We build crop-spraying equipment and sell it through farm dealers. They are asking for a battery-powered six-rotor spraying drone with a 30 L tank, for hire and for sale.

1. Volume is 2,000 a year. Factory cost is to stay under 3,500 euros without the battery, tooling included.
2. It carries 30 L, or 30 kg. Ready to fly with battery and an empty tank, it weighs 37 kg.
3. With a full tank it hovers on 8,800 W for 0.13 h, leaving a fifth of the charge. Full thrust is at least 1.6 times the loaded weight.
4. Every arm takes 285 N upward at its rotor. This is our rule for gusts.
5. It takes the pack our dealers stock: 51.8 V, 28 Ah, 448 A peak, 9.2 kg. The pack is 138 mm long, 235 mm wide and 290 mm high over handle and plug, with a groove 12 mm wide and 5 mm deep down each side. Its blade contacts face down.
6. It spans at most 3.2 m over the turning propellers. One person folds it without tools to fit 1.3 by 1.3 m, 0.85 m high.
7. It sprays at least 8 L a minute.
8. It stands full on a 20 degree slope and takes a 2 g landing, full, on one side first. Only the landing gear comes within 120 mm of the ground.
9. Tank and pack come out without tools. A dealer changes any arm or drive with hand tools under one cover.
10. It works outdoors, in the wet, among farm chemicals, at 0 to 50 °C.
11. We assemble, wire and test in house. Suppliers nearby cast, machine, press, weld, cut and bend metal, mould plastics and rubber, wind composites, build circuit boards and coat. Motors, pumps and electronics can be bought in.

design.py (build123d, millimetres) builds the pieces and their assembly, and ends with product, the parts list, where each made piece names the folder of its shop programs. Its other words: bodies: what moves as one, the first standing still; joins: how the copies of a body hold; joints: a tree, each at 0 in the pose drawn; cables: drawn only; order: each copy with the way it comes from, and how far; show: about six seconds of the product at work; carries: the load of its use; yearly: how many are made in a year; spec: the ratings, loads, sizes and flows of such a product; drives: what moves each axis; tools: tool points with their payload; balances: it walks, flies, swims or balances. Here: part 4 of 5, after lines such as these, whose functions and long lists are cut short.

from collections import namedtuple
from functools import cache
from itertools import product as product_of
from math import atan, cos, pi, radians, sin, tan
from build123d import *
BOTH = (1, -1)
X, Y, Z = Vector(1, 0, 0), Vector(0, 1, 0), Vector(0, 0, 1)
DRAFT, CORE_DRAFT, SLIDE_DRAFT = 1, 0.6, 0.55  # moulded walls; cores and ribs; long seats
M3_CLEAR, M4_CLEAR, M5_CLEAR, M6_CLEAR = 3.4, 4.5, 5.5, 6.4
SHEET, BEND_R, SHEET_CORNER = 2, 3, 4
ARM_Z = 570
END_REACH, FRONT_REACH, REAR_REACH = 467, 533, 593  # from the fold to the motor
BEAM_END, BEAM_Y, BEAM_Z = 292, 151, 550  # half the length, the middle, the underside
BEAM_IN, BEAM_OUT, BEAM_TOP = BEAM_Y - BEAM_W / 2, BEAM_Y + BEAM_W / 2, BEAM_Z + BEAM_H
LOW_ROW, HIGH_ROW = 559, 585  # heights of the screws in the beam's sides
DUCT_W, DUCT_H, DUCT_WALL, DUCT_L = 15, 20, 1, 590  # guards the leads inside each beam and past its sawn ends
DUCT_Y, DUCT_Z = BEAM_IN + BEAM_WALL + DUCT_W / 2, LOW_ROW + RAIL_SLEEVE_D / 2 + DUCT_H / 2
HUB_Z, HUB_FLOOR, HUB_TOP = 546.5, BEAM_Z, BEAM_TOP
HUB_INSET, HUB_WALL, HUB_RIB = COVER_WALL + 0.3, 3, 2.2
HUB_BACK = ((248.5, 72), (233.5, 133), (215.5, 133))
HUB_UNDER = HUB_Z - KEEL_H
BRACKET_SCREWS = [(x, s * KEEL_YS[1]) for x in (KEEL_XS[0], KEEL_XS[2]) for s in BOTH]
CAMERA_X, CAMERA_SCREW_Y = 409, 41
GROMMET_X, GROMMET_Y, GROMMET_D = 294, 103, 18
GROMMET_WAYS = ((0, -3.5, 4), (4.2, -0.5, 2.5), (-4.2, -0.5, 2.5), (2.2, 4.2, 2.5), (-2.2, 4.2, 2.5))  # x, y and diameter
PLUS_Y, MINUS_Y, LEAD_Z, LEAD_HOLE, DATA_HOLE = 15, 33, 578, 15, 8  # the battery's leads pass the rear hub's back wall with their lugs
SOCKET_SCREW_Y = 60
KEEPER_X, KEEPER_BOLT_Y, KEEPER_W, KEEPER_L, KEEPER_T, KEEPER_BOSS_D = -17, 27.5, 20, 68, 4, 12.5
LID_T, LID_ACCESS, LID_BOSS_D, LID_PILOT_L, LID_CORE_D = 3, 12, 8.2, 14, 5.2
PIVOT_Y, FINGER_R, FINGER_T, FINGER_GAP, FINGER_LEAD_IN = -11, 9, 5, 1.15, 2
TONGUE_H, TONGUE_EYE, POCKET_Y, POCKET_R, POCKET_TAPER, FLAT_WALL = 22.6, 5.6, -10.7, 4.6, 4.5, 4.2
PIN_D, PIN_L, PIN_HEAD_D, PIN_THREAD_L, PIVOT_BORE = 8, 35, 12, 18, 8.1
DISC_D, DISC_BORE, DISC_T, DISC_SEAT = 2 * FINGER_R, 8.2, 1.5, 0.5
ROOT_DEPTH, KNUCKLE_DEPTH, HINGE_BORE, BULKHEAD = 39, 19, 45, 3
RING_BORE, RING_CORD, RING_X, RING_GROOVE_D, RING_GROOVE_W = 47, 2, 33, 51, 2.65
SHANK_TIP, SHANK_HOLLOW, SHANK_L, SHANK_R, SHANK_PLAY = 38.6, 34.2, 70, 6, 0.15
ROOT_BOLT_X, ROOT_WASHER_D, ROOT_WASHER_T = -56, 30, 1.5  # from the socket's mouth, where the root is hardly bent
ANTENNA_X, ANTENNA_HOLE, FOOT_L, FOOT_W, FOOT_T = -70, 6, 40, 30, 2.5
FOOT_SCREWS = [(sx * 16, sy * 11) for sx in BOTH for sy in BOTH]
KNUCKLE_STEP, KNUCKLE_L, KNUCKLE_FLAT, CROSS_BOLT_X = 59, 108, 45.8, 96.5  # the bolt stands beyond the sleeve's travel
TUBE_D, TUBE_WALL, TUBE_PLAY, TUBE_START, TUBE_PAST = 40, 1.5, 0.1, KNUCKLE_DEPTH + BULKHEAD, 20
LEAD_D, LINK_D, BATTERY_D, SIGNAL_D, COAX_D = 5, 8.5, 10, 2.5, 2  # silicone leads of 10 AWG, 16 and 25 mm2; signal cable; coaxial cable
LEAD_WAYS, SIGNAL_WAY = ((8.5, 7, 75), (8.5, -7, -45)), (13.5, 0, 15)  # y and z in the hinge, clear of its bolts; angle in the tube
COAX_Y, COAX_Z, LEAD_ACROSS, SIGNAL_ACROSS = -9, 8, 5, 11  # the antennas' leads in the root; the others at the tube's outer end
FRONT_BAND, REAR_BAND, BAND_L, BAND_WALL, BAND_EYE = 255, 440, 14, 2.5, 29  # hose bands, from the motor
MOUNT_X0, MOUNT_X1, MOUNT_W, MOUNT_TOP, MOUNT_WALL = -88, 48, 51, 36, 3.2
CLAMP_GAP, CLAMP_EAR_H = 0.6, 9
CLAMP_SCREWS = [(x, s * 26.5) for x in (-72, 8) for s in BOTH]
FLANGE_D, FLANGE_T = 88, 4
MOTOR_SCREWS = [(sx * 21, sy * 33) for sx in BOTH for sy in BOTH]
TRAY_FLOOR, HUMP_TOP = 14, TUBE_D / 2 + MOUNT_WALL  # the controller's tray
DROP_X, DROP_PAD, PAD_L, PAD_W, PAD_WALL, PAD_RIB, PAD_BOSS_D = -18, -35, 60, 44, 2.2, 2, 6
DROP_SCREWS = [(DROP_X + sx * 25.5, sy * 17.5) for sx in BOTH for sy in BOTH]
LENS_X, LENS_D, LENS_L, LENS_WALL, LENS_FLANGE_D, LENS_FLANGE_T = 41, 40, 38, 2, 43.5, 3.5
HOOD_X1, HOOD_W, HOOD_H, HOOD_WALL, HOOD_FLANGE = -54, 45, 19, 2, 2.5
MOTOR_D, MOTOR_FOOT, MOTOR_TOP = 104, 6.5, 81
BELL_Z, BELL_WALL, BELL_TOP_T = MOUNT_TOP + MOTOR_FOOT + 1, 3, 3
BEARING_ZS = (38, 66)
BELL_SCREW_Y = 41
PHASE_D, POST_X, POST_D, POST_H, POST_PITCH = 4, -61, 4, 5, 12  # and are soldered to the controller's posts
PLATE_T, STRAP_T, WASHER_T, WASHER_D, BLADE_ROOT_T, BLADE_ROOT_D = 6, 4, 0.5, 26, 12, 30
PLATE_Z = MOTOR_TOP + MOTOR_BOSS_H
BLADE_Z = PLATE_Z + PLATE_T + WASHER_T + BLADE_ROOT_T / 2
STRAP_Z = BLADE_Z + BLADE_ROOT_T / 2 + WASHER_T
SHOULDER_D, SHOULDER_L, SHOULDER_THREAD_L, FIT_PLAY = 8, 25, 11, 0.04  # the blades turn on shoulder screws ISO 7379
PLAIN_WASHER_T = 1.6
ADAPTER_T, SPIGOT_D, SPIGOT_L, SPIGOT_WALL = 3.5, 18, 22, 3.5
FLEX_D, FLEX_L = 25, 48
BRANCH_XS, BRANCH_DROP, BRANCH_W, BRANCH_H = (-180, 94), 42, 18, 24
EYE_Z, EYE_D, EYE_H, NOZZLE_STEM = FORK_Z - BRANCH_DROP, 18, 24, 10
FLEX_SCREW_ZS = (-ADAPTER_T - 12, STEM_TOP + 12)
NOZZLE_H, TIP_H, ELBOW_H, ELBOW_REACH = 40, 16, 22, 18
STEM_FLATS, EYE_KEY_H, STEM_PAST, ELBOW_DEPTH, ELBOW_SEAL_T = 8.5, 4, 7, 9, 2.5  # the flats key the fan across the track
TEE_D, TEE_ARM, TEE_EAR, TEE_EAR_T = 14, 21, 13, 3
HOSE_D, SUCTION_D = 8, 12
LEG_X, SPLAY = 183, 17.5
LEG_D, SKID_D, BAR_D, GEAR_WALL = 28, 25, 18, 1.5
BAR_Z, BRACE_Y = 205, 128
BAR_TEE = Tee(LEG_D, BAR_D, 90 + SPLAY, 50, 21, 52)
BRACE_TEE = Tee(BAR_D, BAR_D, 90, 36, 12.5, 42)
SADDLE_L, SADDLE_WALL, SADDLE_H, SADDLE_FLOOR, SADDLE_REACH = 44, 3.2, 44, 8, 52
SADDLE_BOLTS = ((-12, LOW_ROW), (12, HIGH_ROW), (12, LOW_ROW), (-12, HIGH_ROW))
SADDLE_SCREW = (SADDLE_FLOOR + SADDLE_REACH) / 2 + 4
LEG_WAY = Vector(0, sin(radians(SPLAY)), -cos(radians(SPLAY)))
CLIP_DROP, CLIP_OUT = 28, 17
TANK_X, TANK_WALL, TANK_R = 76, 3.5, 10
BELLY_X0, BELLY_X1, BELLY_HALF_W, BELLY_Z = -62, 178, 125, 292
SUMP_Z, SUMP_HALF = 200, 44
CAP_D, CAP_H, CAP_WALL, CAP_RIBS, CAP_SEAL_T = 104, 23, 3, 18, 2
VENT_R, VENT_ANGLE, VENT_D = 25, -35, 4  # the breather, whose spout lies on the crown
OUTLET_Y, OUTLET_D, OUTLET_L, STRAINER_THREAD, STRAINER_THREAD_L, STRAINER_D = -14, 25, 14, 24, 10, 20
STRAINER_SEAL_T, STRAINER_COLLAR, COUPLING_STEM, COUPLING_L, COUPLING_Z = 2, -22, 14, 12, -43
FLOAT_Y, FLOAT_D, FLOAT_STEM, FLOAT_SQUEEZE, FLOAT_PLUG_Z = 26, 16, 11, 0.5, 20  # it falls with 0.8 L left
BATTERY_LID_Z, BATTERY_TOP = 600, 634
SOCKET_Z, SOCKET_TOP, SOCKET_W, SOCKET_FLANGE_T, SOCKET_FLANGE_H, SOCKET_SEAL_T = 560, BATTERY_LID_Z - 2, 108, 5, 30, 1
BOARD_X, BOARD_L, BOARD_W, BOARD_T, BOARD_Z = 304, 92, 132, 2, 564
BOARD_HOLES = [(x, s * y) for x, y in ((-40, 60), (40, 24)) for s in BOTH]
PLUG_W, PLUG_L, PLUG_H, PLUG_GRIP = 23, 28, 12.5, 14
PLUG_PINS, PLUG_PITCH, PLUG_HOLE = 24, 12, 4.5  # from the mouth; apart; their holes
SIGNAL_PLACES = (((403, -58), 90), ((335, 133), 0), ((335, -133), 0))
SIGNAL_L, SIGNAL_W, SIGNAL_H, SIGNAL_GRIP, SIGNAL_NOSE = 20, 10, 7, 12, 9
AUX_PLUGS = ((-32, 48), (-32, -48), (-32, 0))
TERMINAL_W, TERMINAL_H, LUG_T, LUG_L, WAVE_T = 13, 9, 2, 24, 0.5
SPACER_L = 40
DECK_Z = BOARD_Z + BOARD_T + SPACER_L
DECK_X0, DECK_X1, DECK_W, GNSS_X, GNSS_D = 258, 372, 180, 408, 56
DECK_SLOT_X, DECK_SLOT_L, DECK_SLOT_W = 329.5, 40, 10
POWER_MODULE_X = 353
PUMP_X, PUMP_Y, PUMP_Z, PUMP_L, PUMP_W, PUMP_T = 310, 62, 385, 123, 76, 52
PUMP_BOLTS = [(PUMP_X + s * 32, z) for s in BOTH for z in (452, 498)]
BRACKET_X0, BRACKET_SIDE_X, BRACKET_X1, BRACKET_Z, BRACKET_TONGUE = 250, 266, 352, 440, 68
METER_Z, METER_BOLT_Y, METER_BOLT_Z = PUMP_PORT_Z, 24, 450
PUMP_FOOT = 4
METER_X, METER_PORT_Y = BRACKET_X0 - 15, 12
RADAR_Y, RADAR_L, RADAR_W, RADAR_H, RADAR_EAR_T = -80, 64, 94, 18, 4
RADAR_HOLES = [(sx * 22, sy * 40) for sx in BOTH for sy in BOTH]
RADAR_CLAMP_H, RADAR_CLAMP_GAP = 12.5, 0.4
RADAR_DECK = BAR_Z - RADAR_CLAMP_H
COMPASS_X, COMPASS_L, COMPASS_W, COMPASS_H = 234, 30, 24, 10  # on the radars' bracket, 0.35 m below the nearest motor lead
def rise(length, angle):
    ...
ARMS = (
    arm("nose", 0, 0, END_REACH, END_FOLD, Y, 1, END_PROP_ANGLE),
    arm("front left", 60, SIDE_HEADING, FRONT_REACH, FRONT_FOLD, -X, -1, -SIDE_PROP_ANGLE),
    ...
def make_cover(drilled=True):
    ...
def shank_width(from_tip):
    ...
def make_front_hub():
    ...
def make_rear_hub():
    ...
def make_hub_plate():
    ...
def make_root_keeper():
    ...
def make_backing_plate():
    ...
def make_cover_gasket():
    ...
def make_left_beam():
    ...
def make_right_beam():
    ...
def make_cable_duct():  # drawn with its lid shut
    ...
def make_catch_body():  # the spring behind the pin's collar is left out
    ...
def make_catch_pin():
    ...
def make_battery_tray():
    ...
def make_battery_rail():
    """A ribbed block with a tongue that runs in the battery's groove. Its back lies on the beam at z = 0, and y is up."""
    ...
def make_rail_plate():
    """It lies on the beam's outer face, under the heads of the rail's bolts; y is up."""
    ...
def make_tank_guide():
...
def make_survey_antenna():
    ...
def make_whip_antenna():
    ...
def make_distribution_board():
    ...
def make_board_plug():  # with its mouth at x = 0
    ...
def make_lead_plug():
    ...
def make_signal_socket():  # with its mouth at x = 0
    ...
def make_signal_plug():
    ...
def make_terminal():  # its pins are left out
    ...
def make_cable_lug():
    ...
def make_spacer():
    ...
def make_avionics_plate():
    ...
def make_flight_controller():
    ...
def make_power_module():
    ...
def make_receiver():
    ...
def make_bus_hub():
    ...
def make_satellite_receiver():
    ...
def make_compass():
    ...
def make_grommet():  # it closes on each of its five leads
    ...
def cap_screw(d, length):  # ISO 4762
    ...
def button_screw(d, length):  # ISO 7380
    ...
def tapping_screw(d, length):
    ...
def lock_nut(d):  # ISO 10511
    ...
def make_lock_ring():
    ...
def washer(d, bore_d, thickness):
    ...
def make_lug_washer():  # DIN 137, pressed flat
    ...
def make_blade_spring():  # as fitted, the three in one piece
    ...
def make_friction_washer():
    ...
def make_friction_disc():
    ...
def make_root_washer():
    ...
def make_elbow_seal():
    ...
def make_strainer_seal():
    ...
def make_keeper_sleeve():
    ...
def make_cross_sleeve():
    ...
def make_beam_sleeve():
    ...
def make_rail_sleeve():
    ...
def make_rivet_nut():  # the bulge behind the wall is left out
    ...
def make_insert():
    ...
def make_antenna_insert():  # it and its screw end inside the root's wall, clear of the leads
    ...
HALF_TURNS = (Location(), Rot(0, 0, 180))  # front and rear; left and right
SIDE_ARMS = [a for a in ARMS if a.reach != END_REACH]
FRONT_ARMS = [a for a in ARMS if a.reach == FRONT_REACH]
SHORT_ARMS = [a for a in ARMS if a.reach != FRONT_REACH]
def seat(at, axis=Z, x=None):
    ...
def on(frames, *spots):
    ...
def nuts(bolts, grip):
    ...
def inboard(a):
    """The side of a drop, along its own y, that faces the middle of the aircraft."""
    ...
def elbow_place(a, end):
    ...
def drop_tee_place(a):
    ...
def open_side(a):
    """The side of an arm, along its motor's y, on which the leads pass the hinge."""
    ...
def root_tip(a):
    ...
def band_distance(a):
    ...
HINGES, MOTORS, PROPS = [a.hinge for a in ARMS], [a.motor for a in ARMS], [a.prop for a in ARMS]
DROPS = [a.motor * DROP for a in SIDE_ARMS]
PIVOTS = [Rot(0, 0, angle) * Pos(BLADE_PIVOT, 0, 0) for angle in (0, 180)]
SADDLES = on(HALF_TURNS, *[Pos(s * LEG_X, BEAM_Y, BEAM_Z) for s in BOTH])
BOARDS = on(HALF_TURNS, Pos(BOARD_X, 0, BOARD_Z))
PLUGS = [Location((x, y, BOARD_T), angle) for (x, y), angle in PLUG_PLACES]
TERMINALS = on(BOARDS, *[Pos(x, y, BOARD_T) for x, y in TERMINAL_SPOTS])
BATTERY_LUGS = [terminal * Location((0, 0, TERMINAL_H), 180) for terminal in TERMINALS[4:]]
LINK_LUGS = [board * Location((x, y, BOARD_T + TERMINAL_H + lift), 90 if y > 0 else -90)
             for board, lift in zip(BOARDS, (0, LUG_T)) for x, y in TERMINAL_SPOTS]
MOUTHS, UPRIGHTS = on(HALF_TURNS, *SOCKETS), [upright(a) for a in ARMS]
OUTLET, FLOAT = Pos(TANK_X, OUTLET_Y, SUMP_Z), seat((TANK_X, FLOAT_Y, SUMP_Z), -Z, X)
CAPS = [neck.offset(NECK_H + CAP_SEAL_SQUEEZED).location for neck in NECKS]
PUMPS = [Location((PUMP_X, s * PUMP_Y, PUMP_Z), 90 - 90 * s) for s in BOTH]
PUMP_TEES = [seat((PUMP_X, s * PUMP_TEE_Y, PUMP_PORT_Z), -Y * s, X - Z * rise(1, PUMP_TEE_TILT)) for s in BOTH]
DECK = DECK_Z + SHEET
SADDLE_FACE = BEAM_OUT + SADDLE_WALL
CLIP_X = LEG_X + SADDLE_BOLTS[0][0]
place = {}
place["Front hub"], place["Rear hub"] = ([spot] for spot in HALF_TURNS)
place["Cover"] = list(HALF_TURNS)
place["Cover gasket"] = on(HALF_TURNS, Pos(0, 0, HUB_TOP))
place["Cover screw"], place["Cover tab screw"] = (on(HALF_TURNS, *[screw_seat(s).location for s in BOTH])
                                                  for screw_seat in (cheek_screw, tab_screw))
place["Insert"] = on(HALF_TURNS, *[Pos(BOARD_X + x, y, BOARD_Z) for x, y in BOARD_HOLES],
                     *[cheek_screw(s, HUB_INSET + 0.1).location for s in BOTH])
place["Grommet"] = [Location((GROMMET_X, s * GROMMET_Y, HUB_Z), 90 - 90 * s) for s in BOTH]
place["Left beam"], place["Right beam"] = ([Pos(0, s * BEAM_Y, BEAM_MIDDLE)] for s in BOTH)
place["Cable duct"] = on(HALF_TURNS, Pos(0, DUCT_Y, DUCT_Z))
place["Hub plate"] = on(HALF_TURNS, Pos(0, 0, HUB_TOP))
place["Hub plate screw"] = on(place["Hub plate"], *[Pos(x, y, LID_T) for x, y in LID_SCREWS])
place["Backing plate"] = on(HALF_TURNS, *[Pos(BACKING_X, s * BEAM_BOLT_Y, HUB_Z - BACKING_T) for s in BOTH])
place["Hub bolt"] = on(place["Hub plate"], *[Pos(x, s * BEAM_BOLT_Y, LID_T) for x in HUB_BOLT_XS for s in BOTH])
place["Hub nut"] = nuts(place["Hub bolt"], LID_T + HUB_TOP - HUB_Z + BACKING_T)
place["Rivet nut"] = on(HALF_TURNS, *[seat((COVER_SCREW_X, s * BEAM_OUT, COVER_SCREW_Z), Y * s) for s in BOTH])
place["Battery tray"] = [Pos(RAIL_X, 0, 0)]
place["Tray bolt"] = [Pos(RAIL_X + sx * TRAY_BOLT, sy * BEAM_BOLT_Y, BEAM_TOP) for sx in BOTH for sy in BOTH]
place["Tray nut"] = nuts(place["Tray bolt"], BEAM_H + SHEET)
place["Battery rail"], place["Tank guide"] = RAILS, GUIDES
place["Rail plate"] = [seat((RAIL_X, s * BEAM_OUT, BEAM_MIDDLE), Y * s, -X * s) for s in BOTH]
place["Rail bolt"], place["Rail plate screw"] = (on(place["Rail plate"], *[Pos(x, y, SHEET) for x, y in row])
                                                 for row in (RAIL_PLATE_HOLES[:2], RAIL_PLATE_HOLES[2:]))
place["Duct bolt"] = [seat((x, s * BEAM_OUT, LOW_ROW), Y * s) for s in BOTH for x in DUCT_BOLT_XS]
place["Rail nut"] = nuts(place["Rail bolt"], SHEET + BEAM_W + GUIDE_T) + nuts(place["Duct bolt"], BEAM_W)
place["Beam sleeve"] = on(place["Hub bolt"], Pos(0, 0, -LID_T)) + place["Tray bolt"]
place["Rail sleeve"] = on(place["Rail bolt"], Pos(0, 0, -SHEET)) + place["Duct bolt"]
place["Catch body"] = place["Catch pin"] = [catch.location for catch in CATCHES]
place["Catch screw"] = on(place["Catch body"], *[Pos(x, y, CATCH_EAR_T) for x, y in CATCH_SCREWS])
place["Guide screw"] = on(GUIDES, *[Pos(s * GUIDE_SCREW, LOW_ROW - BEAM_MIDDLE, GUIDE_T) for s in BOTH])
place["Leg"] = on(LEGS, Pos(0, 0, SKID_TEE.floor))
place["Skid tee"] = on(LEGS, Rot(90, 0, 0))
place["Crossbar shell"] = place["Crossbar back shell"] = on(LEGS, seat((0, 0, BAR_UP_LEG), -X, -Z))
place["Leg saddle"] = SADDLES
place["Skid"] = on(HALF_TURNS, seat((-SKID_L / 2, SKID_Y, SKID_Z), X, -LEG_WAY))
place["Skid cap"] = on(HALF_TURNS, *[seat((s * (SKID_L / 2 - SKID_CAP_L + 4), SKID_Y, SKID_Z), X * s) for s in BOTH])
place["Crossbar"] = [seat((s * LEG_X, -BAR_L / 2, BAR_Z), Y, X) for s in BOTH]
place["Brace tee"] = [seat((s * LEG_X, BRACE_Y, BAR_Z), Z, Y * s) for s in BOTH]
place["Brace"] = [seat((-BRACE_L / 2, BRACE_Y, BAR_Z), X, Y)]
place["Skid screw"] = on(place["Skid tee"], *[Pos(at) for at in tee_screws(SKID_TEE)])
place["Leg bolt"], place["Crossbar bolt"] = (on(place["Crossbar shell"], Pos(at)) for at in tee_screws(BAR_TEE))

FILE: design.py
place["Shell nut"] = on(place["Crossbar shell"], *[seat((at.X, at.Y, -at.Z), -Z) for at in tee_screws(BAR_TEE)])
place["Brace screw"] = on(place["Brace tee"], *[Pos(at) for at in tee_screws(BRACE_TEE)])
place["Leg screw"] = on(SADDLES, seat(LEG_WAY * SADDLE_SCREW + X * screw_pad(LEG_D), X))
place["Hose clip"] = on(HALF_TURNS, *[Pos(s * CLIP_X, SADDLE_FACE - 0.05, LOW_ROW) for s in BOTH])
# The bolt of each hose clip comes from inboard, so that only its round head faces the tank
saddle_outside = lambda x, z, lift=0: seat((x, SADDLE_FACE - 0.08 + lift, z), Y)
saddle_inside = lambda x, z: seat((x, BEAM_IN - SADDLE_WALL + 0.08, z), -Y)
SADDLE_TOP_BOLTS = [(s * (LEG_X + SADDLE_BOLTS[1][0]), HIGH_ROW) for s in BOTH]
place["Saddle bolt"] = on(HALF_TURNS, *[saddle_inside(s * CLIP_X, LOW_ROW) for s in BOTH], *[saddle_outside(*at) for at in SADDLE_TOP_BOLTS])
place["Saddle nut"] = on(HALF_TURNS, *[saddle_outside(s * CLIP_X, LOW_ROW, TEE_EAR_T + 0.03) for s in BOTH],
                         *[saddle_inside(*at) for at in SADDLE_TOP_BOLTS])

place["Hinge root"], place["Long hinge root"] = [a.hinge for a in SHORT_ARMS], [a.hinge for a in FRONT_ARMS]
place["Root bung"], place["Long root bung"] = ([a.hinge * seat((root_tip(a), 0, 0), X, Y) for a in arms] for arms in (SHORT_ARMS, FRONT_ARMS))
place["Tube bung"] = [a.motor * seat((TUBE_PAST, 0, 0), -X, Y * open_side(a)) for a in ARMS]
place["Root keeper"] = on(MOUTHS, Location((KEEPER_X, 0, HUB_FLOOR - KEEPER_T - ARM_Z), 90))
place["Keeper sleeve"] = on(MOUTHS, *[Pos(KEEPER_X, s * KEEPER_BOLT_Y, HUB_TOP - ARM_Z) for s in BOTH])
place["Keeper bolt"] = on(place["Keeper sleeve"], Pos(0, 0, LID_T))
place["Keeper nut"] = nuts(place["Keeper bolt"], LID_T + HUB_TOP - HUB_FLOOR + KEEPER_T)
# The root's bolt squeezes shank and hub by a tenth between two broad washers, and then bears on its sleeve
SHANK_TOP, HUB_BOTTOM = shank_width(SHANK_L + ROOT_BOLT_X + ROOT_WASHER_D / 2) / 2, HUB_Z - ARM_Z
place["Root sleeve"] = on(MOUTHS, seat((ROOT_BOLT_X, 0, HUB_BOTTOM), -Z))
place["Root washer"] = on(MOUTHS, Pos(ROOT_BOLT_X, 0, SHANK_TOP), seat((ROOT_BOLT_X, 0, HUB_BOTTOM), -Z))
place["Root bolt"], place["Root nut"] = (on(place["Root washer"][k::2], Pos(0, 0, ROOT_WASHER_T)) for k in (0, 1))
place["Knuckle"] = place["Lock sleeve"] = HINGES
place["Lock ring"] = on(HINGES, seat((RING_X, 0, 0), X))
pivot_ends = lambda z: [seat((0, PIVOT_Y, s * z), Z * s, X) for s in BOTH]
place["Friction disc"] = on(HINGES, *pivot_ends((TONGUE_H + FINGER_GAP - DISC_T) / 2))
place["Pivot pin"], place["Pivot screw, thread lock"] = (on(HINGES, end) for end in pivot_ends(PIN_L / 2))
for name, reach in (("End tube", END_REACH), ("Front tube", FRONT_REACH), ("Rear tube", REAR_REACH)):
    place[name] = [a.hinge for a in ARMS if a.reach == reach]
place["Cross bolt"] = place["Cross sleeve"] = on(UPRIGHTS, Pos(CROSS_BOLT_X, 0, KNUCKLE_FLAT / 2))
place["Cross nut"] = nuts(place["Cross bolt"], KNUCKLE_FLAT)
place["Hose band"] = [a.motor * seat((-band_distance(a) - BAND_L / 2, 0, 0), X, -Z) for a in SIDE_ARMS]
place["Survey antenna"], place["Whip antenna"] = ([a.hinge * ANTENNA_SEATS[Plane(a.hinge).z_dir.Z * up < 0].location for a in FRONT_ARMS]
                                                  for up in BOTH)
place["Antenna insert"] = on(place["Long hinge root"], *[foot.location * Pos(x, y, 0) for foot in ANTENNA_SEATS for x, y in FOOT_SCREWS])
place["Antenna screw"] = on(place["Antenna insert"], Pos(0, 0, FOOT_T))

for name in ("Motor mount", "Mount clamp", "Speed controller", "Phase potting", "Motor base", "Motor stator", "Motor winding"):
    place[name] = MOTORS
place["Motor bell"] = place["Motor flux ring"] = place["Motor magnets"] = place["Motor shaft"] = PROPS
place["Bell screw"] = on(PROPS, *[Pos(0, s * BELL_SCREW_Y, MOTOR_TOP) for s in BOTH])
place["Motor bearing"] = on(MOTORS, *[Pos(0, 0, z) for z in BEARING_ZS])
place["Clamp screw, thread lock"] = on(MOTORS, *[seat((x, y, -CLAMP_EAR_H), -Z) for x, y in CLAMP_SCREWS])
place["Motor screw, thread lock"] = on(MOTORS, *[seat((x, y, MOUNT_TOP - FLANGE_T), -Z) for x, y in MOTOR_SCREWS])
place["Capacitor cover"] = on(MOTORS, Pos(0, 0, MOUNT_TOP))
place["Capacitor cover screw"] = on(MOTORS, *[Pos(x, y, MOUNT_TOP + HOOD_FLANGE) for x, y in CLAMP_SCREWS[:2]])
RED_ARMS, GREEN_ARMS = ([a for a in ARMS if s * a.motor.position.X > 0] for s in BOTH)
place["Red lens"], place["Green lens"] = (on([a.motor for a in arms], seat((LENS_X, 0, 0), X, Y)) for arms in (RED_ARMS, GREEN_ARMS))
place["Lamp board"] = on(MOTORS, seat((LENS_X + 0.4, 0, 0), X, Y))
place["Blade plate"], place["Blade strap"] = on(PROPS, Pos(0, 0, PLATE_Z)), on(PROPS, Pos(0, 0, STRAP_Z))
place["Plate screw, thread lock"] = on(PROPS, *[Pos(at + Z * (PLATE_Z + PLATE_T)) for at in PLATE_SCREWS])
CCW_ARMS, CW_ARMS = ([a for a in ARMS if a.spin == s] for s in BOTH)
place["CCW blade"], place["CW blade"] = (on([a.prop for a in arms], *on(PIVOTS, Pos(0, 0, BLADE_Z))) for arms in (CCW_ARMS, CW_ARMS))
place["Friction washer"] = on(PROPS, *on(PIVOTS, Pos(0, 0, PLATE_Z + PLATE_T), Pos(0, 0, STRAP_Z - WASHER_T)))
place["Blade spring"] = on(PROPS, *on(PIVOTS, Pos(0, 0, STRAP_Z + STRAP_T)))
place["Blade bolt"] = on(PROPS, *on(PIVOTS, Pos(0, 0, PLATE_Z + SHOULDER_L)))
place["Blade washer"], place["Blade nut"] = (nuts(place["Blade bolt"], SHOULDER_L + more) for more in (0, PLAIN_WASHER_T))

place["Drop adapter"] = place["Drop root"] = place["Drop fork"] = DROPS
place["Adapter screw, thread lock"] = on(DROPS, *[seat((x - DROP_X, y, -ADAPTER_T), -Z) for x, y in DROP_SCREWS])
place["Drop screw"] = on(DROPS, *[seat((0, FLEX_D / 2 - 0.2, z), Y) for z in FLEX_SCREW_ZS])
place["Nozzle body"] = on(DROPS, *[Location((end, 0, EYE_Z), 0 if end > 0 else 180) for end in BRANCH_XS])
place["Nozzle tip"] = on(place["Nozzle body"], Pos(0, 0, -NOZZLE_H))
place["Hose elbow"] = [elbow_place(a, end) for a in SIDE_ARMS for end in BRANCH_XS]
place["Elbow seal"] = on(place["Hose elbow"], Pos(0, 0, ELBOW_DEPTH - ELBOW_SEAL_T))
place["Hose tee"] = [drop_tee_place(a) for a in SIDE_ARMS] + PUMP_TEES
place["Tee collet"] = on(place["Hose tee"], *[seat(way * TEE_ARM, way) for way in (X, -X, Z)])
place["Tee screw"] = on(place["Hose tee"][:4], seat((0, TEE_EAR_T - TEE_D / 2 - 0.2, -TEE_EAR), Y))

for name in ("Tank", "Battery case", "Battery lid", "Battery handle", "Battery socket", "Socket seal", "Pump bracket", "Flow meter",
             "Radar bracket"):
    place[name] = [Location()]
place["Battery tab"], place["Data tab"] = TABS, DATA_TABS
place["Socket contact"], place["Data contact"] = (on(tabs, Pos(0, 0, SOCKET_TOP - BATTERY_LID_Z)) for tabs in (TABS, DATA_TABS))
place["Tank cap"], place["Cap vent"] = CAPS, on(CAPS, Rot(0, 0, VENT_ANGLE) * Pos(VENT_R, 0, 0))
place["Cap seal"] = on(CAPS, Pos(0, 0, -CAP_SEAL_T))
place["Tank outlet"] = place["Strainer"] = place["Hose coupling"] = [OUTLET]
place["Strainer seal"] = [OUTLET * Pos(0, 0, -OUTLET_L - 0.8 * STRAINER_SEAL_T)]
place["Level switch"] = place["Level seal"] = place["Level plug"] = [FLOAT]
SOCKET_FACE = SOCKET_SEAL_T + SOCKET_FLANGE_T - HUB_BACK[0][0] - rise(LEAD_Z - HUB_Z - 2, DRAFT)
BACK_WALL_IN = HUB_BACK[0][0] + rise(HUB_TOP - HUB_Z, DRAFT) + HUB_WALL + rise(HUB_TOP - LEAD_Z, CORE_DRAFT)
place["Socket screw"] = [seat((SOCKET_FACE, s * SOCKET_SCREW_Y, LEAD_Z), X) for s in BOTH]
place["Socket nut"] = [seat((-BACK_WALL_IN - 0.02, s * SOCKET_SCREW_Y, LEAD_Z), -X) for s in BOTH]
place["Pump"] = PUMPS
place["Pump bolt"] = on(PUMPS, *[seat((x - PUMP_X, PUMP_FOOT, z - PUMP_Z), Y)
                                 for x, z in PUMP_BOLTS]) + [seat((BRACKET_X0 - PUMP_FOOT, s * METER_BOLT_Y, METER_BOLT_Z), -X)
                                         for s in BOTH]
place["Pump nut"] = nuts(place["Pump bolt"], PUMP_FOOT + SHEET)
place["Bracket screw"] = [seat((x, y, HUB_UNDER - SHEET), -Z) for x, y in BRACKET_SCREWS]
place["Radar"] = [plane.location for plane in RADAR_SEATS]
place["Radar clamp"] = [seat((LEG_X, RADAR_Y + y, BAR_Z), Z * s, X) for s in BOTH for _, y in RADAR_HOLES[:2]]
place["Radar clamp bolt"], place["Radar bolt"] = (on([radar], *[Pos(x, y, RADAR_EAR_T) for x, y in RADAR_HOLES])
                                                  for radar in place["Radar"])
place["Radar nut"] = nuts(place["Radar bolt"], RADAR_EAR_T + SHEET) + nuts(place["Radar clamp bolt"],
        RADAR_EAR_T + SHEET + 2 * RADAR_CLAMP_H)
place["Compass"] = [Pos(COMPASS_X, RADAR_Y, RADAR_DECK)]
place["Camera"] = [Pos(CAMERA_X, 0, HUB_UNDER)]
place["Camera screw"] = [seat((CAMERA_X, s * CAMERA_SCREW_Y, HUB_UNDER - PUMP_FOOT), -Z) for s in BOTH]

place["Distribution board"], place["Terminal"], place["Cable lug"], place["Battery lug"] = BOARDS, TERMINALS, LINK_LUGS, BATTERY_LUGS
place["Board plug"] = place["Lead plug"] = on(BOARDS, *PLUGS)
place["Signal socket"] = place["Signal plug"] = on(place["Hub plate"], *[Location((x, y, LID_T), angle) for (x, y), angle in SIGNAL_PLACES])
place["Lug washer"] = on(LINK_LUGS, Pos(0, 0, LUG_T))
place["Lug screw"], place["Long lug screw"] = (on(lugs, Pos(0, 0, LUG_T + WAVE_T)) for lugs in (LINK_LUGS[:4], LINK_LUGS[4:]))
place["Spacer"], rear_board_screws = (on([board], *[Pos(x, y, BOARD_T) for x, y in BOARD_HOLES]) for board in BOARDS)
place["Board screw, thread lock"] = on(place["Spacer"], Pos(0, 0, SPACER_L + SHEET)) + rear_board_screws
place["Avionics plate"] = [Pos(0, 0, DECK_Z)]
place["Flight controller"], place["Power module"] = [Pos(300, 0, DECK)], [Pos(POWER_MODULE_X, 0, DECK)]
place["Receiver"], place["Bus hub"] = ([Pos(355, s * 58, DECK)] for s in BOTH)
place["Satellite receiver"] = [Pos(GNSS_X, 0, DECK)]


def every(*names):
    """The names of all copies of these pieces."""
    return [f"{name}-{k + 1}" for name in names for k in range(len(place[name]))]


def share(name, owner, owners):
    """The copies of a piece that belong to one of several like owners, such as arms."""
    if owner not in owners:
        return []
    each, k = len(place[name]) // len(owners), owners.index(owner)
    return every(name)[k * each:(k + 1) * each]


def of(a, *names, among=ARMS):
    return [copy for name in names for copy in share(name, a, among)]


def tube_of(a):
    return of(a, {END_REACH: "End tube", FRONT_REACH: "Front tube", REAR_REACH: "Rear tube"}[a.reach],
              among=[b for b in ARMS if b.reach == a.reach])[0]


def root_of(a):
    return (of(a, "Hinge root", among=SHORT_ARMS) + of(a, "Long hinge root", among=FRONT_ARMS))[0]


def bung_of(a):
    return (of(a, "Root bung", among=SHORT_ARMS) + of(a, "Long root bung", among=FRONT_ARMS))[0]


def lens_of(a):
    return (of(a, "Red lens", among=RED_ARMS) + of(a, "Green lens", among=GREEN_ARMS))[0]


def blades_of(a):
    return of(a, "CCW blade", among=CCW_ARMS) + of(a, "CW blade", among=CW_ARMS)


def tee_of(a):
    """The tee on an arm's drop, or on a pump, with its collets."""
    return of(a, "Hose tee", "Tee collet", among=SIDE_ARMS + list(BOTH))


def point(frame, *at):
    return (frame * Pos(*at)).position


def way(frame, direction):
    return point(frame, direction) - frame.position


# ---------------------------------------------------------------- leads and hoses

RED, BLACK, CLEAR_HOSE = "red rubber", "black rubber", "#dcdcd8 plastic"
LINK_LANE, SIGNAL_LANE, LANE_RISE = DUCT_Y - 2, DUCT_Y + 4.9, 4.4  # in the duct: plus lies on minus, with two signal leads beside them
UNDER_HUB, BEHIND_PUMPS = 526, 240  # height and x of the leads that hang under the nose
SLACK_R, SLACK_TURNS = 15, 3
IN_TEE = (TEE_ARM - 10, TEE_ARM + 3)  # a hose's end in its tee, and where it leaves the collet


def cable(d, finish, *stretches):
    """A cable round its corners. Each stretch is a body and the corners that lie on it."""
    corners = [(body, Vector(p)) for body, *points in stretches for p in points]
    runs = [b[1] - a[1] for a, b in zip(corners, corners[1:])]
    turns = [0] + [tan(radians(a.get_angle(b)) / 2) for a, b in zip(runs, runs[1:])] + [0]
    through = [(*corners[0], runs[0])]
    for k, (body, at) in enumerate(corners[1:-1], 1):
        if turns[k] < 0.01:
            through.append((body, at, runs[k]))
            continue
        radius = min(12 * d, *[0.98 * runs[i].length / (turns[i] + turns[i + 1]) for i in (k - 1, k)])
        through += [(body, at + run.normalized() * (s * radius * turns[k]), run) for s, run in ((-1, runs[k - 1]), (1, runs[k]))]
    through.append((*corners[-1], runs[-1]))
    listed = lambda v, digits: [round(c, digits) for c in v]
    return {"d": d, "finish": finish, "through": [[body, listed(at, 2), listed(run.normalized(), 4)] for body, at, run in through]}


def tunnel_end(a):
    """How far the inner end of an arm's socket lies behind its fold."""
    return root_tip(a) - HUB_WALL


def up_the_arm(a, y, z, start, across):
    """From the hub through hinge and tube to the underside of the speed controller. Its turns in the tube give the slack for the fold."""
    root = [point(a.hinge, x, y, z) for x in (tunnel_end(a) - 10, -ROOT_DEPTH - BULKHEAD)]
    tube = [point(a.hinge, x, y, z) for x in (TUBE_START, KNUCKLE_L + 10)]
    quarter = (a.reach - KNUCKLE_L - 90) / (4 * SLACK_TURNS)
    tube += [point(a.hinge * Rot(start + 90 * k, 0, 0), KNUCKLE_L + 10 + quarter * (k + 1), SLACK_R, 0) for k in range(4 * SLACK_TURNS)]
    return root, (a.name + " arm", *tube,
                  *[point(a.motor, x, across, h) for x, h in ((-50, 0), (TUBE_PAST + 11, 0), (TUBE_PAST + 11, HUMP_TOP))])


def drive_leads(a, plug):
    leads = []
    for colour, s, lane in zip((RED, BLACK), BOTH, LEAD_WAYS):
        root, outer = up_the_arm(a, *lane, LEAD_ACROSS * s * open_side(a))
        start = [point(plug, x, -s * PLUG_PITCH / 2, PLUG_H / 2) for x in (PLUG_GRIP, PLUG_GRIP + 6)]
        leads.append(cable(LEAD_D, colour, ("frame", *start, *root), outer))
    body = a.name + " arm"
    leads += [cable(PHASE_D, BLACK, (body, *[point(a.motor, at) for at in corners])) for corners in PHASE_LEADS]
    return leads + [cable(COAX_D, BLACK,
                          (body, *[point(a.motor, x, 0, z) for x, z in ((LENS_X - 7, HUMP_TOP), (LENS_X - 7, 0), (LENS_X + 0.4, 0))]))]


def along_duct(s, up):
    """A signal lead's way from the front bay to the rear one."""
    x, z = BEAM_END + 39 - 1.5 * up, DUCT_Z + up * LANE_RISE
    half = [(x, s * 112, 586), (x, s * SIGNAL_LANE, z), (DUCT_L / 2 + 1, s * SIGNAL_LANE, z)]
    return half + [(-x, y, z) for x, y, z in reversed(half)]

def throttle_leads(a, plug):
    """One from the flight controller to the arm's socket, for the rear arms inside a beam; one from the plug to the speed controller."""
    root, outer = up_the_arm(a, *SIGNAL_WAY, SIGNAL_ACROSS * open_side(a))
    s, high = 1 if a.motor.position.Y > -1 else -1, DECK + 7
    near = lambda x, y=0: point(plug, x, y, SIGNAL_H / 2)
    to_bay = 26 if a.reach == END_REACH else -21 * s * (1 if a.reach == FRONT_REACH else -1)
    if a.name == "nose":
        trunk = [(323, 12, high), (DECK_SLOT_X + 2, 12, high), (DECK_SLOT_X + 2, 12, 592)]
    elif a.reach == FRONT_REACH:
        trunk = [(304, s * 35, high), (304, s * 90, high)]
    else:
        x, up = (316, 1) if a.name == "tail" else (310, -1)
        trunk = [(x, s * 35, high), (x, s * 98, high), *along_duct(s, up)]
    trunk += [near(-SIGNAL_L - 11, to_bay), near(-SIGNAL_L - 11), near(-SIGNAL_L)]
    branch = [near(SIGNAL_GRIP), near(SIGNAL_GRIP + 11), near(SIGNAL_GRIP + 11, to_bay), point(a.hinge, tunnel_end(a) - 22, *SIGNAL_WAY[:2])]
    return [cable(SIGNAL_D, BLACK, ("frame", *trunk)), cable(SIGNAL_D, BLACK, ("frame", *branch, *root), outer)]


def aerial_lead(a, up, end):
    """From an antenna's stud, through the hinge root, to its receiver on the avionics plate."""
    up *= round(Plane(a.hinge).z_dir.Z)
    inside = [point(a.hinge, x, y, up * z)
              for x, y, z in ((ANTENNA_X, 0, BLOCK_W / 2 - 6), (ANTENNA_X, 0, COAX_Z), (ANTENNA_X - 25, COAX_Y, COAX_Z),
                              (tunnel_end(a) - 14, COAX_Y, COAX_Z))]
    return cable(COAX_D, BLACK, ("frame", *inside, *end))


def through_floor(s, hole, top=DECK + 6, bottom=UNDER_HUB):
    """Down through one of a grommet's holes."""
    x, y, _ = GROMMET_WAYS[hole]
    return [(GROMMET_X + x, s * (GROMMET_Y + y), z) for z in (top, HUB_Z - 2, bottom)]


def hoses(a):
    """From the pump's tee along the arm to the drop's tee, and on to both nozzles."""
    s, body, tee = 1 if a.motor.position.Y > 0 else -1, a.name + " arm", drop_tee_place(a)
    if a.reach == FRONT_REACH:
        frame = [point(PUMP_TEES[s < 0], x, 0, 0) for x in (*IN_TEE, 80)] + [(PUMP_X + 98, s * 330, 425)]
        band = [point(a.motor, -FRONT_BAND + x, 0, -BAND_EYE) for x in (-45, 30)]
    else:
        lane, z = s * (SADDLE_FACE + CLIP_OUT), LOW_ROW - CLIP_DROP
        frame = [point(PUMP_TEES[s < 0], -x, 0, 0)
                 for x in (*IN_TEE, 70)] + [(CLIP_X + 28, lane, z), (CLIP_X + 5, lane, z), (-CLIP_X - 66, lane, z), (-335, s * 236, z - 2)]
        band = [point(a.motor, -REAR_BAND + x, y * inboard(a), z - BAND_EYE) for x, y, z in ((-60, 16, -8), (-20, 0, 0), (110, 0, 0))]
    supply = cable(HOSE_D, CLEAR_HOSE, ("frame", *frame),
                   (body, *band, point(tee, 0, 0, 0) + way(a.motor, -X) * 45 + Z * 130,
                    *[point(tee, 0, 0, z) for z in (50, *IN_TEE[::-1])]))
    feeds = []
    for end in BRANCH_XS:
        out, elbow = inboard(a) * (1 if end > 0 else -1), elbow_place(a, end)
        feeds.append(cable(HOSE_D, CLEAR_HOSE,
                           (body, *[point(tee, out * x, 0, 0) for x in (*IN_TEE, TEE_ARM + 14)],
                            *[point(elbow, x, 0, ELBOW_H - 7) for x in (ELBOW_REACH + 10, ELBOW_REACH - 8)])))
    return [supply, *feeds]


def power_leads():
    """Battery socket to rear board, and on to the front board. Each beam holds a plus and a minus lead, so that their fields cancel."""
    end = lambda lug, more=0: point(lug, LUG_L - 6 + more, 0, LEAD_Z - BOARD_Z - BOARD_T - TERMINAL_H)
    wall, colours = SOCKET_SEAL_T - HUB_BACK[0][0], (RED, RED, BLACK, BLACK)
    leads = [cable(BATTERY_D, colour, ("frame", end(lug), (wall, end(lug).Y, LEAD_Z))) for colour, lug in zip(colours, BATTERY_LUGS)]
    for colour, front, rear in zip(colours, LINK_LUGS, [LINK_LUGS[k] for k in (5, 4, 7, 6)]):
        s, x = 1 if front.position.Y > 0 else -1, BEAM_END + 31
        z, straight = (DUCT_Z + LANE_RISE, 30) if colour == RED else (DUCT_Z - LANE_RISE, 12)
        bend = lambda way: [(way * x, s * 106, z), (way * x, s * LINK_LANE, z), (way * (DUCT_L / 2 + 1), s * LINK_LANE, z)]
        leads.append(cable(LINK_D, colour, ("frame", end(rear), end(rear, straight), *bend(-1), *bend(1)[::-1], end(front, straight),
                                            end(front))))
    data = [(346, -80, DECK + 7), (346, -100, DECK + 7), *along_duct(-1, 1), (-276, -84, 590), (-276, -8, 590), (-264, 0, LEAD_Z),
            (wall, 0, LEAD_Z)]  # the pack reports charge, current and temperature to the bus hub
    return leads + [cable(SIGNAL_D, BLACK, ("frame", *data))]


def pump_leads(s, outlet):
    """Supply from a fused outlet of the front board, and the speed signal."""
    x, y, top = BOARD_X + outlet[0], outlet[1], PUMP_Z + PUMP_L
    supply = [(x, y, BOARD_Z + BOARD_T), (x, y, HUB_TOP), *through_floor(s, 0, HUB_TOP, top)]
    speed = [(298, s * 35, DECK + 7), *through_floor(s, 1, bottom=top)]
    return [cable(4, BLACK, ("frame", *supply)), cable(SIGNAL_D, BLACK, ("frame", *speed))]


def signal_leads():
    high, outlet = DECK + 7, BOARD_X + AUX_PLUGS[2][0]
    terrain, obstacle = RADAR_SEATS
    at = lambda radar, x, y: radar.from_local_coords((x, y, RADAR_H / 2))
    ways = [
        [(outlet, 0, BOARD_Z + BOARD_T), (outlet, 0, 592), (DECK_SLOT_X - 2, 0, 592), (DECK_SLOT_X - 2, 0, high), (336, 0, high)],  # board to power module
        [(336, -10, high), (323, -10, high)],  # power module to flight controller
        *[[(POWER_MODULE_X, s * y, high) for y in (17, 36)] for s in BOTH],  # its 12 V to receiver and bus hub
        *[[(320, s * 35, high + 4), (320, s * 50, high), (340, s * 50, high)] for s in BOTH],  # to receiver and bus hub
        [(370, -48, high), (GNSS_X, -48, high), (GNSS_X, 1.5 - GNSS_D / 2, high)],  # satellite receiver
        [(352, -80, high), (352, -GROMMET_Y - 3, high), *through_floor(-1, 3), (BEHIND_PUMPS, -GROMMET_Y, UNDER_HUB - 4),
         (BEHIND_PUMPS, RADAR_Y, 310),
         at(obstacle, -RADAR_L / 2 - 22, 0), at(obstacle, -RADAR_L / 2, 0)],
        [(358, -80, high), (358, -GROMMET_Y - 8, high), *through_floor(-1, 4), (BEHIND_PUMPS - 20, -GROMMET_Y - 8, UNDER_HUB),
         (BEHIND_PUMPS - 20, -142, 300),
         at(terrain, 10, RADAR_W / 2 + 18) + X * 24, at(terrain, 10, RADAR_W / 2 + 8), at(terrain, 10, RADAR_W / 2 - 13.5)],
        [(COMPASS_X, RADAR_Y + COMPASS_W / 2, RADAR_DECK + 5), (COMPASS_X, RADAR_Y + RADAR_W / 2 + 12, RADAR_DECK + 5),
         at(terrain, 10, -RADAR_W / 2 - 12), at(terrain, 10, 13.5 - RADAR_W / 2)],  # the compass ends this radar's bus
        *[[(288, s * 35, high), *through_floor(s, 2), (METER_X - 4, s * (GROMMET_Y - 10), UNDER_HUB - 6), (METER_X - 4, s * 10, 470),
           (METER_X - 4, s * 10, METER_Z + 26)] for s in BOTH],  # the flow meter's two channels
        [(352, 80, high), (352, GROMMET_Y + 2, high), *through_floor(1, 3), (372, GROMMET_Y, UNDER_HUB), (372, 0, UNDER_HUB),
         (CAMERA_X - 14, 0, UNDER_HUB)],  # camera
    ]
    leads = [cable(SIGNAL_D, BLACK, ("frame", *corners)) for corners in ways]
    plug = SUMP_Z - FLOAT_PLUG_Z + 2
    float_switch = [(282, 35, high + 4), (284, 80, high + 5), *through_floor(1, 4), (BEHIND_PUMPS - 20, GROMMET_Y, UNDER_HUB),
                    (BELLY_X1 + 28, 70, 470), (BELLY_X1 + 28, FLOAT_Y, plug)]
    leads.append(cable(SIGNAL_D, BLACK, ("frame", *float_switch), ("level plug", (TANK_X + 30, FLOAT_Y, plug), (TANK_X + 8, FLOAT_Y, plug))))
    radio = [(362, 104, high), (362, 80, high)], [(380, -100, 590), (376, -80, high + 4), (376, 36, high + 4), (370, 36, high)]
    for a, s, to_radio in zip(FRONT_ARMS, BOTH, radio):
        leads += [aerial_lead(a, 1, [(352, s * 104, high + 2), (GNSS_X - 12, s * 76, high + 2), (GNSS_X - 12, s * 23, high + 2)]),
                  aerial_lead(a, -1, to_radio)]
    return leads


def suction_hoses():
    """Tank to flow meter, and on to each pump."""
    outlet = SUMP_Z + COUPLING_Z
    main = cable(SUCTION_D, CLEAR_HOSE, ("hose coupling", (TANK_X + 16, OUTLET_Y, outlet), (TANK_X + 60, OUTLET_Y, outlet)),
                 ("frame", (METER_X, 0, outlet), (METER_X, 0, METER_Z - 16)))
    return [main] + [cable(SUCTION_D, CLEAR_HOSE,
                           ("frame", (BRACKET_X0, s * METER_PORT_Y, METER_Z), (PUMP_X, s * METER_PORT_Y, METER_Z),
                            (PUMP_X, s * PUMP_Y, METER_Z))) for s in BOTH]


def wiring():
    leads = []
    for a, k in zip(ARMS, (0, 1, 5, 3, 4, 2)):
        leads += drive_leads(a, place["Lead plug"][k]) + throttle_leads(a, place["Signal plug"][k])
    leads += power_leads() + pump_leads(1, AUX_PLUGS[0]) + pump_leads(-1, AUX_PLUGS[1]) + signal_leads()
    return leads + [hose for a in SIDE_ARMS for hose in hoses(a)] + suction_hoses()


def copies(name, piece):
    return [spot * piece for spot in place[name]]


if __name__ == "__main__":
    assembly = Compound(children=[
        *copies("Front hub", make_front_hub()),  # Front hub
        *copies("Rear hub", make_rear_hub()),  # Rear hub
        *copies("Cover", make_cover()),  # Cover
        *copies("Cover gasket", make_cover_gasket()),  # Cover gasket
        *copies("Cover screw", button_screw(3, 10)),  # Cover screw
        *copies("Cover tab screw", button_screw(3, 16)),  # Cover tab screw
        *copies("Insert", make_insert()),  # Insert
        *copies("Grommet", make_grommet()),  # Grommet
        *copies("Left beam", make_left_beam()),  # Left beam
        *copies("Right beam", make_right_beam()),  # Right beam
        *copies("Cable duct", make_cable_duct()),  # Cable duct
        *copies("Rivet nut", make_rivet_nut()),  # Rivet nut
        *copies("Hub plate", make_hub_plate()),  # Hub plate
        *copies("Hub plate screw", tapping_screw(4.2, 16)),  # Hub plate screw
        *copies("Backing plate", make_backing_plate()),  # Backing plate
        *copies("Hub bolt", cap_screw(5, 65)),  # Hub bolt
        *copies("Hub nut", lock_nut(5)),  # Hub nut
        *copies("Beam sleeve", make_beam_sleeve()),  # Beam sleeve
        *copies("Rail sleeve", make_rail_sleeve()),  # Rail sleeve
        *copies("Battery tray", make_battery_tray()),  # Battery tray
        *copies("Tray bolt", button_screw(5, 55)),  # Tray bolt
        *copies("Tray nut", lock_nut(5)),  # Tray nut
        *copies("Battery rail", make_battery_rail()),  # Battery rail
        *copies("Rail plate", make_rail_plate()),  # Rail plate
        *copies("Rail plate screw", tapping_screw(4.2, 9.5)),  # Rail plate screw
        *copies("Rail bolt", button_screw(4, 45)),  # Rail bolt
        *copies("Duct bolt", button_screw(4, 35)),  # Duct bolt
        *copies("Rail nut", lock_nut(4)),  # Rail nut
        *copies("Tank guide", make_tank_guide()),  # Tank guide
        *copies("Guide screw", tapping_screw(4.2, 9.5)),  # Guide screw
        *copies("Catch body", make_catch_body()),  # Catch body
        *copies("Catch pin", make_catch_pin()),  # Catch pin
        *copies("Catch screw", tapping_screw(4.2, 9.5)),  # Catch screw
        *copies("Leg", make_leg()),  # Leg
        *copies("Skid", make_skid()),  # Skid
        *copies("Crossbar", make_crossbar()),  # Crossbar
        *copies("Brace", make_brace()),  # Brace
        *copies("Skid tee", make_skid_tee()),  # Skid tee
        *copies("Crossbar shell", make_crossbar_shell()),  # Crossbar shell
        *copies("Crossbar back shell", make_crossbar_back_shell()),  # Crossbar back shell
        *copies("Brace tee", make_brace_tee()),  # Brace tee
        *copies("Leg saddle", make_leg_saddle()),  # Leg saddle
        *copies("Skid cap", make_skid_cap()),  # Skid cap
        *copies("Skid screw", tapping_screw(4.2, 9.5)),  # Skid screw
        *copies("Leg bolt", button_screw(4, 45)),  # Leg bolt
        *copies("Crossbar bolt", button_screw(4, 35)),  # Crossbar bolt
        *copies("Shell nut", lock_nut(4)),  # Shell nut
        *copies("Brace screw", tapping_screw(4.2, 9.5)),  # Brace screw
        *copies("Leg screw", tapping_screw(4.2, 9.5)),  # Leg screw
        *copies("Hose clip", make_hose_clip()),  # Hose clip
        *copies("Saddle bolt", button_screw(4, 45)),  # Saddle bolt
        *copies("Saddle nut", lock_nut(4)),  # Saddle nut
        *copies("Hinge root", make_hinge_root()),  # Hinge root
        *copies("Long hinge root", make_long_hinge_root()),  # Long hinge root
        *copies("Root bung", make_root_bung()),  # Root bung
        *copies("Long root bung", make_long_root_bung()),  # Long root bung
        *copies("Tube bung", make_tube_bung()),  # Tube bung
        *copies("Root keeper", make_root_keeper()),  # Root keeper
        *copies("Keeper sleeve", make_keeper_sleeve()),  # Keeper sleeve
        *copies("Keeper bolt", button_screw(5, 60)),  # Keeper bolt
        *copies("Keeper nut", lock_nut(5)),  # Keeper nut
        *copies("Root sleeve", make_beam_sleeve()),  # Root sleeve
        *copies("Root washer", make_root_washer()),  # Root washer
        *copies("Root bolt", button_screw(5, 55)),  # Root bolt
        *copies("Root nut", lock_nut(5)),  # Root nut
        *copies("Knuckle", make_knuckle()),  # Knuckle
        *copies("Lock sleeve", make_lock_sleeve()),  # Lock sleeve
        *copies("Lock ring", make_lock_ring()),  # Lock ring
        *copies("Pivot pin", make_pivot_pin()),  # Pivot pin

        *copies("Pivot screw, thread lock", button_screw(6, 16)),  # Pivot screw, thread lock
        *copies("Friction disc", make_friction_disc()),  # Friction disc
        *copies("End tube", make_end_tube()),  # End tube
        *copies("Front tube", make_front_tube()),  # Front tube
        *copies("Rear tube", make_rear_tube()),  # Rear tube
        *copies("Cross sleeve", make_cross_sleeve()),  # Cross sleeve
        *copies("Cross bolt", button_screw(6, 55)),  # Cross bolt
        *copies("Cross nut", lock_nut(6)),  # Cross nut
        *copies("Hose band", make_hose_band()),  # Hose band
        *copies("Survey antenna", make_survey_antenna()),  # Survey antenna
        *copies("Whip antenna", make_whip_antenna()),  # Whip antenna
        *copies("Antenna insert", make_antenna_insert()),  # Antenna insert
        *copies("Antenna screw", button_screw(3, 6)),  # Antenna screw
        *copies("Motor mount", make_motor_mount()),  # Motor mount
        *copies("Mount clamp", make_mount_clamp()),  # Mount clamp
        *copies("Clamp screw, thread lock", cap_screw(4, 16)),  # Clamp screw, thread lock
        *copies("Speed controller", make_speed_controller()),  # Speed controller
        *copies("Phase potting", make_phase_potting()),  # Phase potting
        *copies("Capacitor cover", make_capacitor_cover()),  # Capacitor cover
        *copies("Capacitor cover screw", button_screw(3, 8)),  # Capacitor cover screw
        *copies("Red lens", make_lens()),  # Red lens
        *copies("Green lens", make_lens()),  # Green lens
        *copies("Lamp board", make_lamp_board()),  # Lamp board
        *copies("Motor base", make_motor_base()),  # Motor base
        *copies("Motor stator", make_motor_stator()),  # Motor stator
        *copies("Motor winding", make_motor_winding()),  # Motor winding
        *copies("Motor bearing", make_motor_bearing()),  # Motor bearing
        *copies("Motor bell", make_motor_bell()),  # Motor bell
        *copies("Bell screw", button_screw(4, BELL_TOP_T)),  # Bell screw
        *copies("Motor flux ring", make_motor_flux_ring()),  # Motor flux ring
        *copies("Motor magnets", make_motor_magnets()),  # Motor magnets
        *copies("Motor shaft", make_motor_shaft()),  # Motor shaft
        *copies("Motor screw, thread lock", cap_screw(4, 10)),  # Motor screw, thread lock
        *copies("Blade plate", make_blade_plate()),  # Blade plate
        *copies("Plate screw, thread lock", cap_screw(4, 16)),  # Plate screw, thread lock
        *copies("CCW blade", make_ccw_blade()),  # CCW blade
        *copies("CW blade", make_cw_blade()),  # CW blade
        *copies("Friction washer", make_friction_washer()),  # Friction washer
        *copies("Blade strap", make_blade_strap()),  # Blade strap
        *copies("Blade spring", make_blade_spring()),  # Blade spring
        *copies("Blade bolt", make_blade_bolt()),  # Blade bolt
        *copies("Blade washer", washer(12, M6_CLEAR, PLAIN_WASHER_T)),  # Blade washer
        *copies("Blade nut", lock_nut(6)),  # Blade nut
        *copies("Drop adapter", make_drop_adapter()),  # Drop adapter
        *copies("Adapter screw, thread lock", button_screw(3, 8)),  # Adapter screw, thread lock
        *copies("Drop root", make_drop_root()),  # Drop root
        *copies("Drop fork", make_drop_fork()),  # Drop fork
        *copies("Drop screw", tapping_screw(2.9, 22)),  # Drop screw
        *copies("Nozzle body", make_nozzle_body()),  # Nozzle body
        *copies("Nozzle tip", make_nozzle_tip()),  # Nozzle tip
        *copies("Hose elbow", make_hose_elbow()),  # Hose elbow
        *copies("Elbow seal", make_elbow_seal()),  # Elbow seal
        *copies("Hose tee", make_hose_tee()),  # Hose tee
        *copies("Tee collet", make_tee_collet()),  # Tee collet
        *copies("Tee screw", tapping_screw(4.2, 13)),  # Tee screw
        *copies("Tank", make_tank()),  # Tank
        *copies("Tank cap", make_tank_cap()),  # Tank cap
        *copies("Cap seal", make_cap_seal()),  # Cap seal
        *copies("Cap vent", make_cap_vent()),  # Cap vent
        *copies("Tank outlet", make_tank_outlet()),  # Tank outlet
        *copies("Strainer", make_strainer()),  # Strainer
        *copies("Strainer seal", make_strainer_seal()),  # Strainer seal
        *copies("Hose coupling", make_hose_coupling()),  # Hose coupling
        *copies("Level switch", make_level_switch()),  # Level switch
        *copies("Level seal", make_level_seal()),  # Level seal
        *copies("Level plug", make_level_plug()),  # Level plug
        *copies("Battery case", make_battery_case()),  # Battery case
        *copies("Battery lid", make_battery_lid()),  # Battery lid
        *copies("Battery handle", make_battery_handle()),  # Battery handle
        *copies("Battery tab", make_battery_tab()),  # Battery tab
        *copies("Data tab", make_data_tab()),  # Data tab
        *copies("Battery socket", make_battery_socket()),  # Battery socket
        *copies("Socket seal", make_socket_seal()),  # Socket seal
        *copies("Socket contact", make_socket_contact()),  # Socket contact
        *copies("Data contact", make_data_contact()),  # Data contact
        *copies("Battery lug", make_cable_lug()),  # Battery lug
        *copies("Socket screw", cap_screw(4, 16)),  # Socket screw
        *copies("Socket nut", lock_nut(4)),  # Socket nut
        *copies("Pump bracket", make_pump_bracket()),  # Pump bracket
        *copies("Bracket screw", tapping_screw(4.2, 16)),  # Bracket screw
        *copies("Pump", make_pump()),  # Pump
        *copies("Flow meter", make_flow_meter()),  # Flow meter
        *copies("Pump bolt", cap_screw(4, 12)),  # Pump bolt
        *copies("Pump nut", lock_nut(4)),  # Pump nut
        *copies("Radar bracket", make_radar_bracket()),  # Radar bracket
        *copies("Radar clamp", make_radar_clamp()),  # Radar clamp
        *copies("Radar", make_radar()),  # Radar
        *copies("Radar clamp bolt", cap_screw(4, 40)),  # Radar clamp bolt
        *copies("Radar bolt", cap_screw(4, 12)),  # Radar bolt
        *copies("Radar nut", lock_nut(4)),  # Radar nut
        *copies("Compass", make_compass()),  # Compass
        *copies("Camera", make_camera()),  # Camera
        *copies("Camera screw", tapping_screw(4.2, 16)),  # Camera screw
        *copies("Distribution board", make_distribution_board()),  # Distribution board
        *copies("Board plug", make_board_plug()),  # Board plug
        *copies("Lead plug", make_lead_plug()),  # Lead plug
        *copies("Signal socket", make_signal_socket()),  # Signal socket
        *copies("Signal plug", make_signal_plug()),  # Signal plug
        *copies("Terminal", make_terminal()),  # Terminal
        *copies("Cable lug", make_cable_lug()),  # Cable lug
        *copies("Lug washer", make_lug_washer()),  # Lug washer
        *copies("Lug screw", button_screw(6, 10)),  # Lug screw
        *copies("Long lug screw", button_screw(6, 12)),  # Long lug screw
        *copies("Spacer", make_spacer()),  # Spacer
        *copies("Board screw, thread lock", button_screw(3, 8)),  # Board screw, thread lock
        *copies("Avionics plate", make_avionics_plate()),  # Avionics plate
        *copies("Flight controller", make_flight_controller()),  # Flight controller
        *copies("Power module", make_power_module()),  # Power module
        *copies("Receiver", make_receiver()),  # Receiver
        *copies("Bus hub", make_bus_hub()),  # Bus hub
        *copies("Satellite receiver", make_satellite_receiver()),  # Satellite receiver
    ])


# ---------------------------------------------------------------- the product

NYLON, ALUMINIUM, SHEET_ALLOY = "PA6-GF30", "aluminium 6061-T6", "aluminium 5052-H32"
BLACK_PLASTIC, ANODISED, POWDER_COATED = "black plastic", "#17181a anodised", "#17181a paint"
MOTOR = "sensorless brushless outrunner motor 9626, 100 KV, 51.8 V 3600 W, 29 kg thrust, N42SH magnets, bearings 6001"
CONTROLLER = ("potted field-oriented motor controller 14S, 80 A continuous, 150 A peak in the phases, supply current limited to 70 A, "
              "with 5 V lamp output")
BATTERY = "smart lithium battery 14S 51.8 V 28 Ah 16 C, with power button, pre-charge, short-circuit cut-off and CAN"
BATTERY_SOCKET = ("blade connector 60 V with four power and four signal contacts, 250 A continuous, 450 A peak, with seal, "
                  "four-core data lead and four lugged 25 mm2 leads")
NOZZLE = "flat-fan spray nozzle 110 degrees with anti-drip valve, M10x1 stem with two flats"
ELBOW = "swivel push-in elbow for 8 mm hose, M10x1 with face seal"
STRAINER = "screw-in 50 mesh tank strainer M24x1.5 with seal and latching dry-break coupling for 12 mm hose"
CATCH = "spring-loaded indexing plunger with flange, rest position and T-handle, 8 mm pin, 18 mm stroke"
CAP = "vented screw cap DIN 96 with gasket"
HOSE_TEE = "push-in tee for 8 mm hose"
FLOAT_SWITCH = "upright float switch 5 V with seal and latching IP67 plug, for a 16 mm hole"


def made(name, material, finish, **more):
    return {name: {"folder": name.lower().replace(" ", "_"), "material": material, "finish": finish, **more}}


def bought(name, what, finish, material, grams, **more):
    return {name: {"bought": what, "finish": finish, "material": material, "grams": grams, **more}}


def standard(what, *names, finish="stainless steel", material="stainless steel 304"):
    return {name: {"bought": what, "material": material, "finish": finish} for name in names}


def thread(male, d, pitch, start, end):
    return {"male": male, "d": d, "pitch": pitch, "from": list(start), "to": list(end)}


pieces = {
    **made("Front hub", NYLON, BLACK_PLASTIC), **made("Rear hub", NYLON, BLACK_PLASTIC),
    **made("Cover", "ASA", "#f57c14 plastic"), **made("Cover gasket", "rubber EPDM", "black rubber"),
    **made("Hub plate", ALUMINIUM, ANODISED), **made("Backing plate", ALUMINIUM, ANODISED), **made("Root keeper", ALUMINIUM, ANODISED),
    **made("Left beam", ALUMINIUM, ANODISED), **made("Right beam", ALUMINIUM, ANODISED),
    **made("Battery tray", SHEET_ALLOY, "#3c3e3b paint"), **made("Rail plate", SHEET_ALLOY, ANODISED),
    **made("Battery rail", NYLON, BLACK_PLASTIC), **made("Tank guide", NYLON, BLACK_PLASTIC),
    **made("Leg", ALUMINIUM, ANODISED), **made("Skid", ALUMINIUM, ANODISED), **made("Crossbar", ALUMINIUM, ANODISED),
    **made("Brace", ALUMINIUM, ANODISED),
    **made("Skid tee", NYLON, BLACK_PLASTIC), **made("Brace tee", NYLON, BLACK_PLASTIC), **made("Leg saddle", NYLON, BLACK_PLASTIC),
    **made("Crossbar shell", NYLON, BLACK_PLASTIC), **made("Crossbar back shell", NYLON, BLACK_PLASTIC),
    **made("Skid cap", "TPU", "black rubber"), **made("Hose band", "TPU", "black rubber"),
    **made("Hinge root", NYLON, BLACK_PLASTIC), **made("Long hinge root", NYLON, BLACK_PLASTIC),
    **made("Root bung", "rubber EPDM", "black rubber"), **made("Long root bung", "rubber EPDM", "black rubber"),
    **made("Tube bung", "rubber EPDM", "black rubber"),
    **made("Knuckle", NYLON, BLACK_PLASTIC), **made("Lock sleeve", NYLON, BLACK_PLASTIC),
    **made("Motor mount", "aluminium A380", POWDER_COATED), **made("Mount clamp", "aluminium A380", POWDER_COATED),
    **made("Capacitor cover", "ASA", BLACK_PLASTIC),
    "Red lens": {"folder": "lens", "material": "PC", "finish": "#ff2a14 plastic"},
    "Green lens": {"folder": "lens", "material": "PC", "finish": "#14e85a plastic"},
    **made("Lamp board", "FR4", "white plastic"), **made("Distribution board", "FR4", "green plastic"),
    **made("Blade plate", ALUMINIUM, ANODISED), **made("Blade strap", ALUMINIUM, ANODISED),
    **made("Drop adapter", NYLON, BLACK_PLASTIC), **made("Drop root", "silicone", "black rubber"),
    **made("Drop fork", NYLON, BLACK_PLASTIC),
    **made("Tank", "HDPE", "#e6e8ee plastic"),
    **made("Pump bracket", SHEET_ALLOY, ANODISED), **made("Radar bracket", SHEET_ALLOY, ANODISED),
    **made("Avionics plate", SHEET_ALLOY, ANODISED), **made("Radar clamp", NYLON, BLACK_PLASTIC),

    **{name: {"bought": f"carbon fibre tube 40 x 37, cut to {reach + TUBE_PAST - TUBE_START:.0f} and cross drilled",
              "finish": "#202124 plastic", "material": "carbon fibre", "grams": round(0.28 * reach)}
       for name, reach in (("End tube", END_REACH), ("Front tube", FRONT_REACH), ("Rear tube", REAR_REACH))},
    **bought("Motor base", MOTOR, ANODISED, "aluminium", 125,
             threads=[thread(False, 4, 0.7, (x, y, MOUNT_TOP), (x, y, MOUNT_TOP + MOTOR_FOOT)) for x, y in MOTOR_SCREWS]),
    **bought("Motor stator", MOTOR, "steel", "electrical steel", 410), **bought("Motor winding", MOTOR, "copper", "copper", 230),
    **bought("Motor bearing", MOTOR, "steel", "stainless steel", 21),
    **bought("Motor bell", MOTOR, "#26282c paint", "aluminium", 140,
             threads=[thread(False, 4, 0.7, at + Z * PLATE_Z, at + Z * (MOTOR_TOP - 1)) for at in PLATE_SCREWS]),
    **bought("Motor flux ring", MOTOR, "#26282c paint", "mild steel S235", 153),
    **bought("Motor magnets", MOTOR, "nickel", "neodymium", 86), **bought("Motor shaft", MOTOR, "steel", "stainless steel", 49),
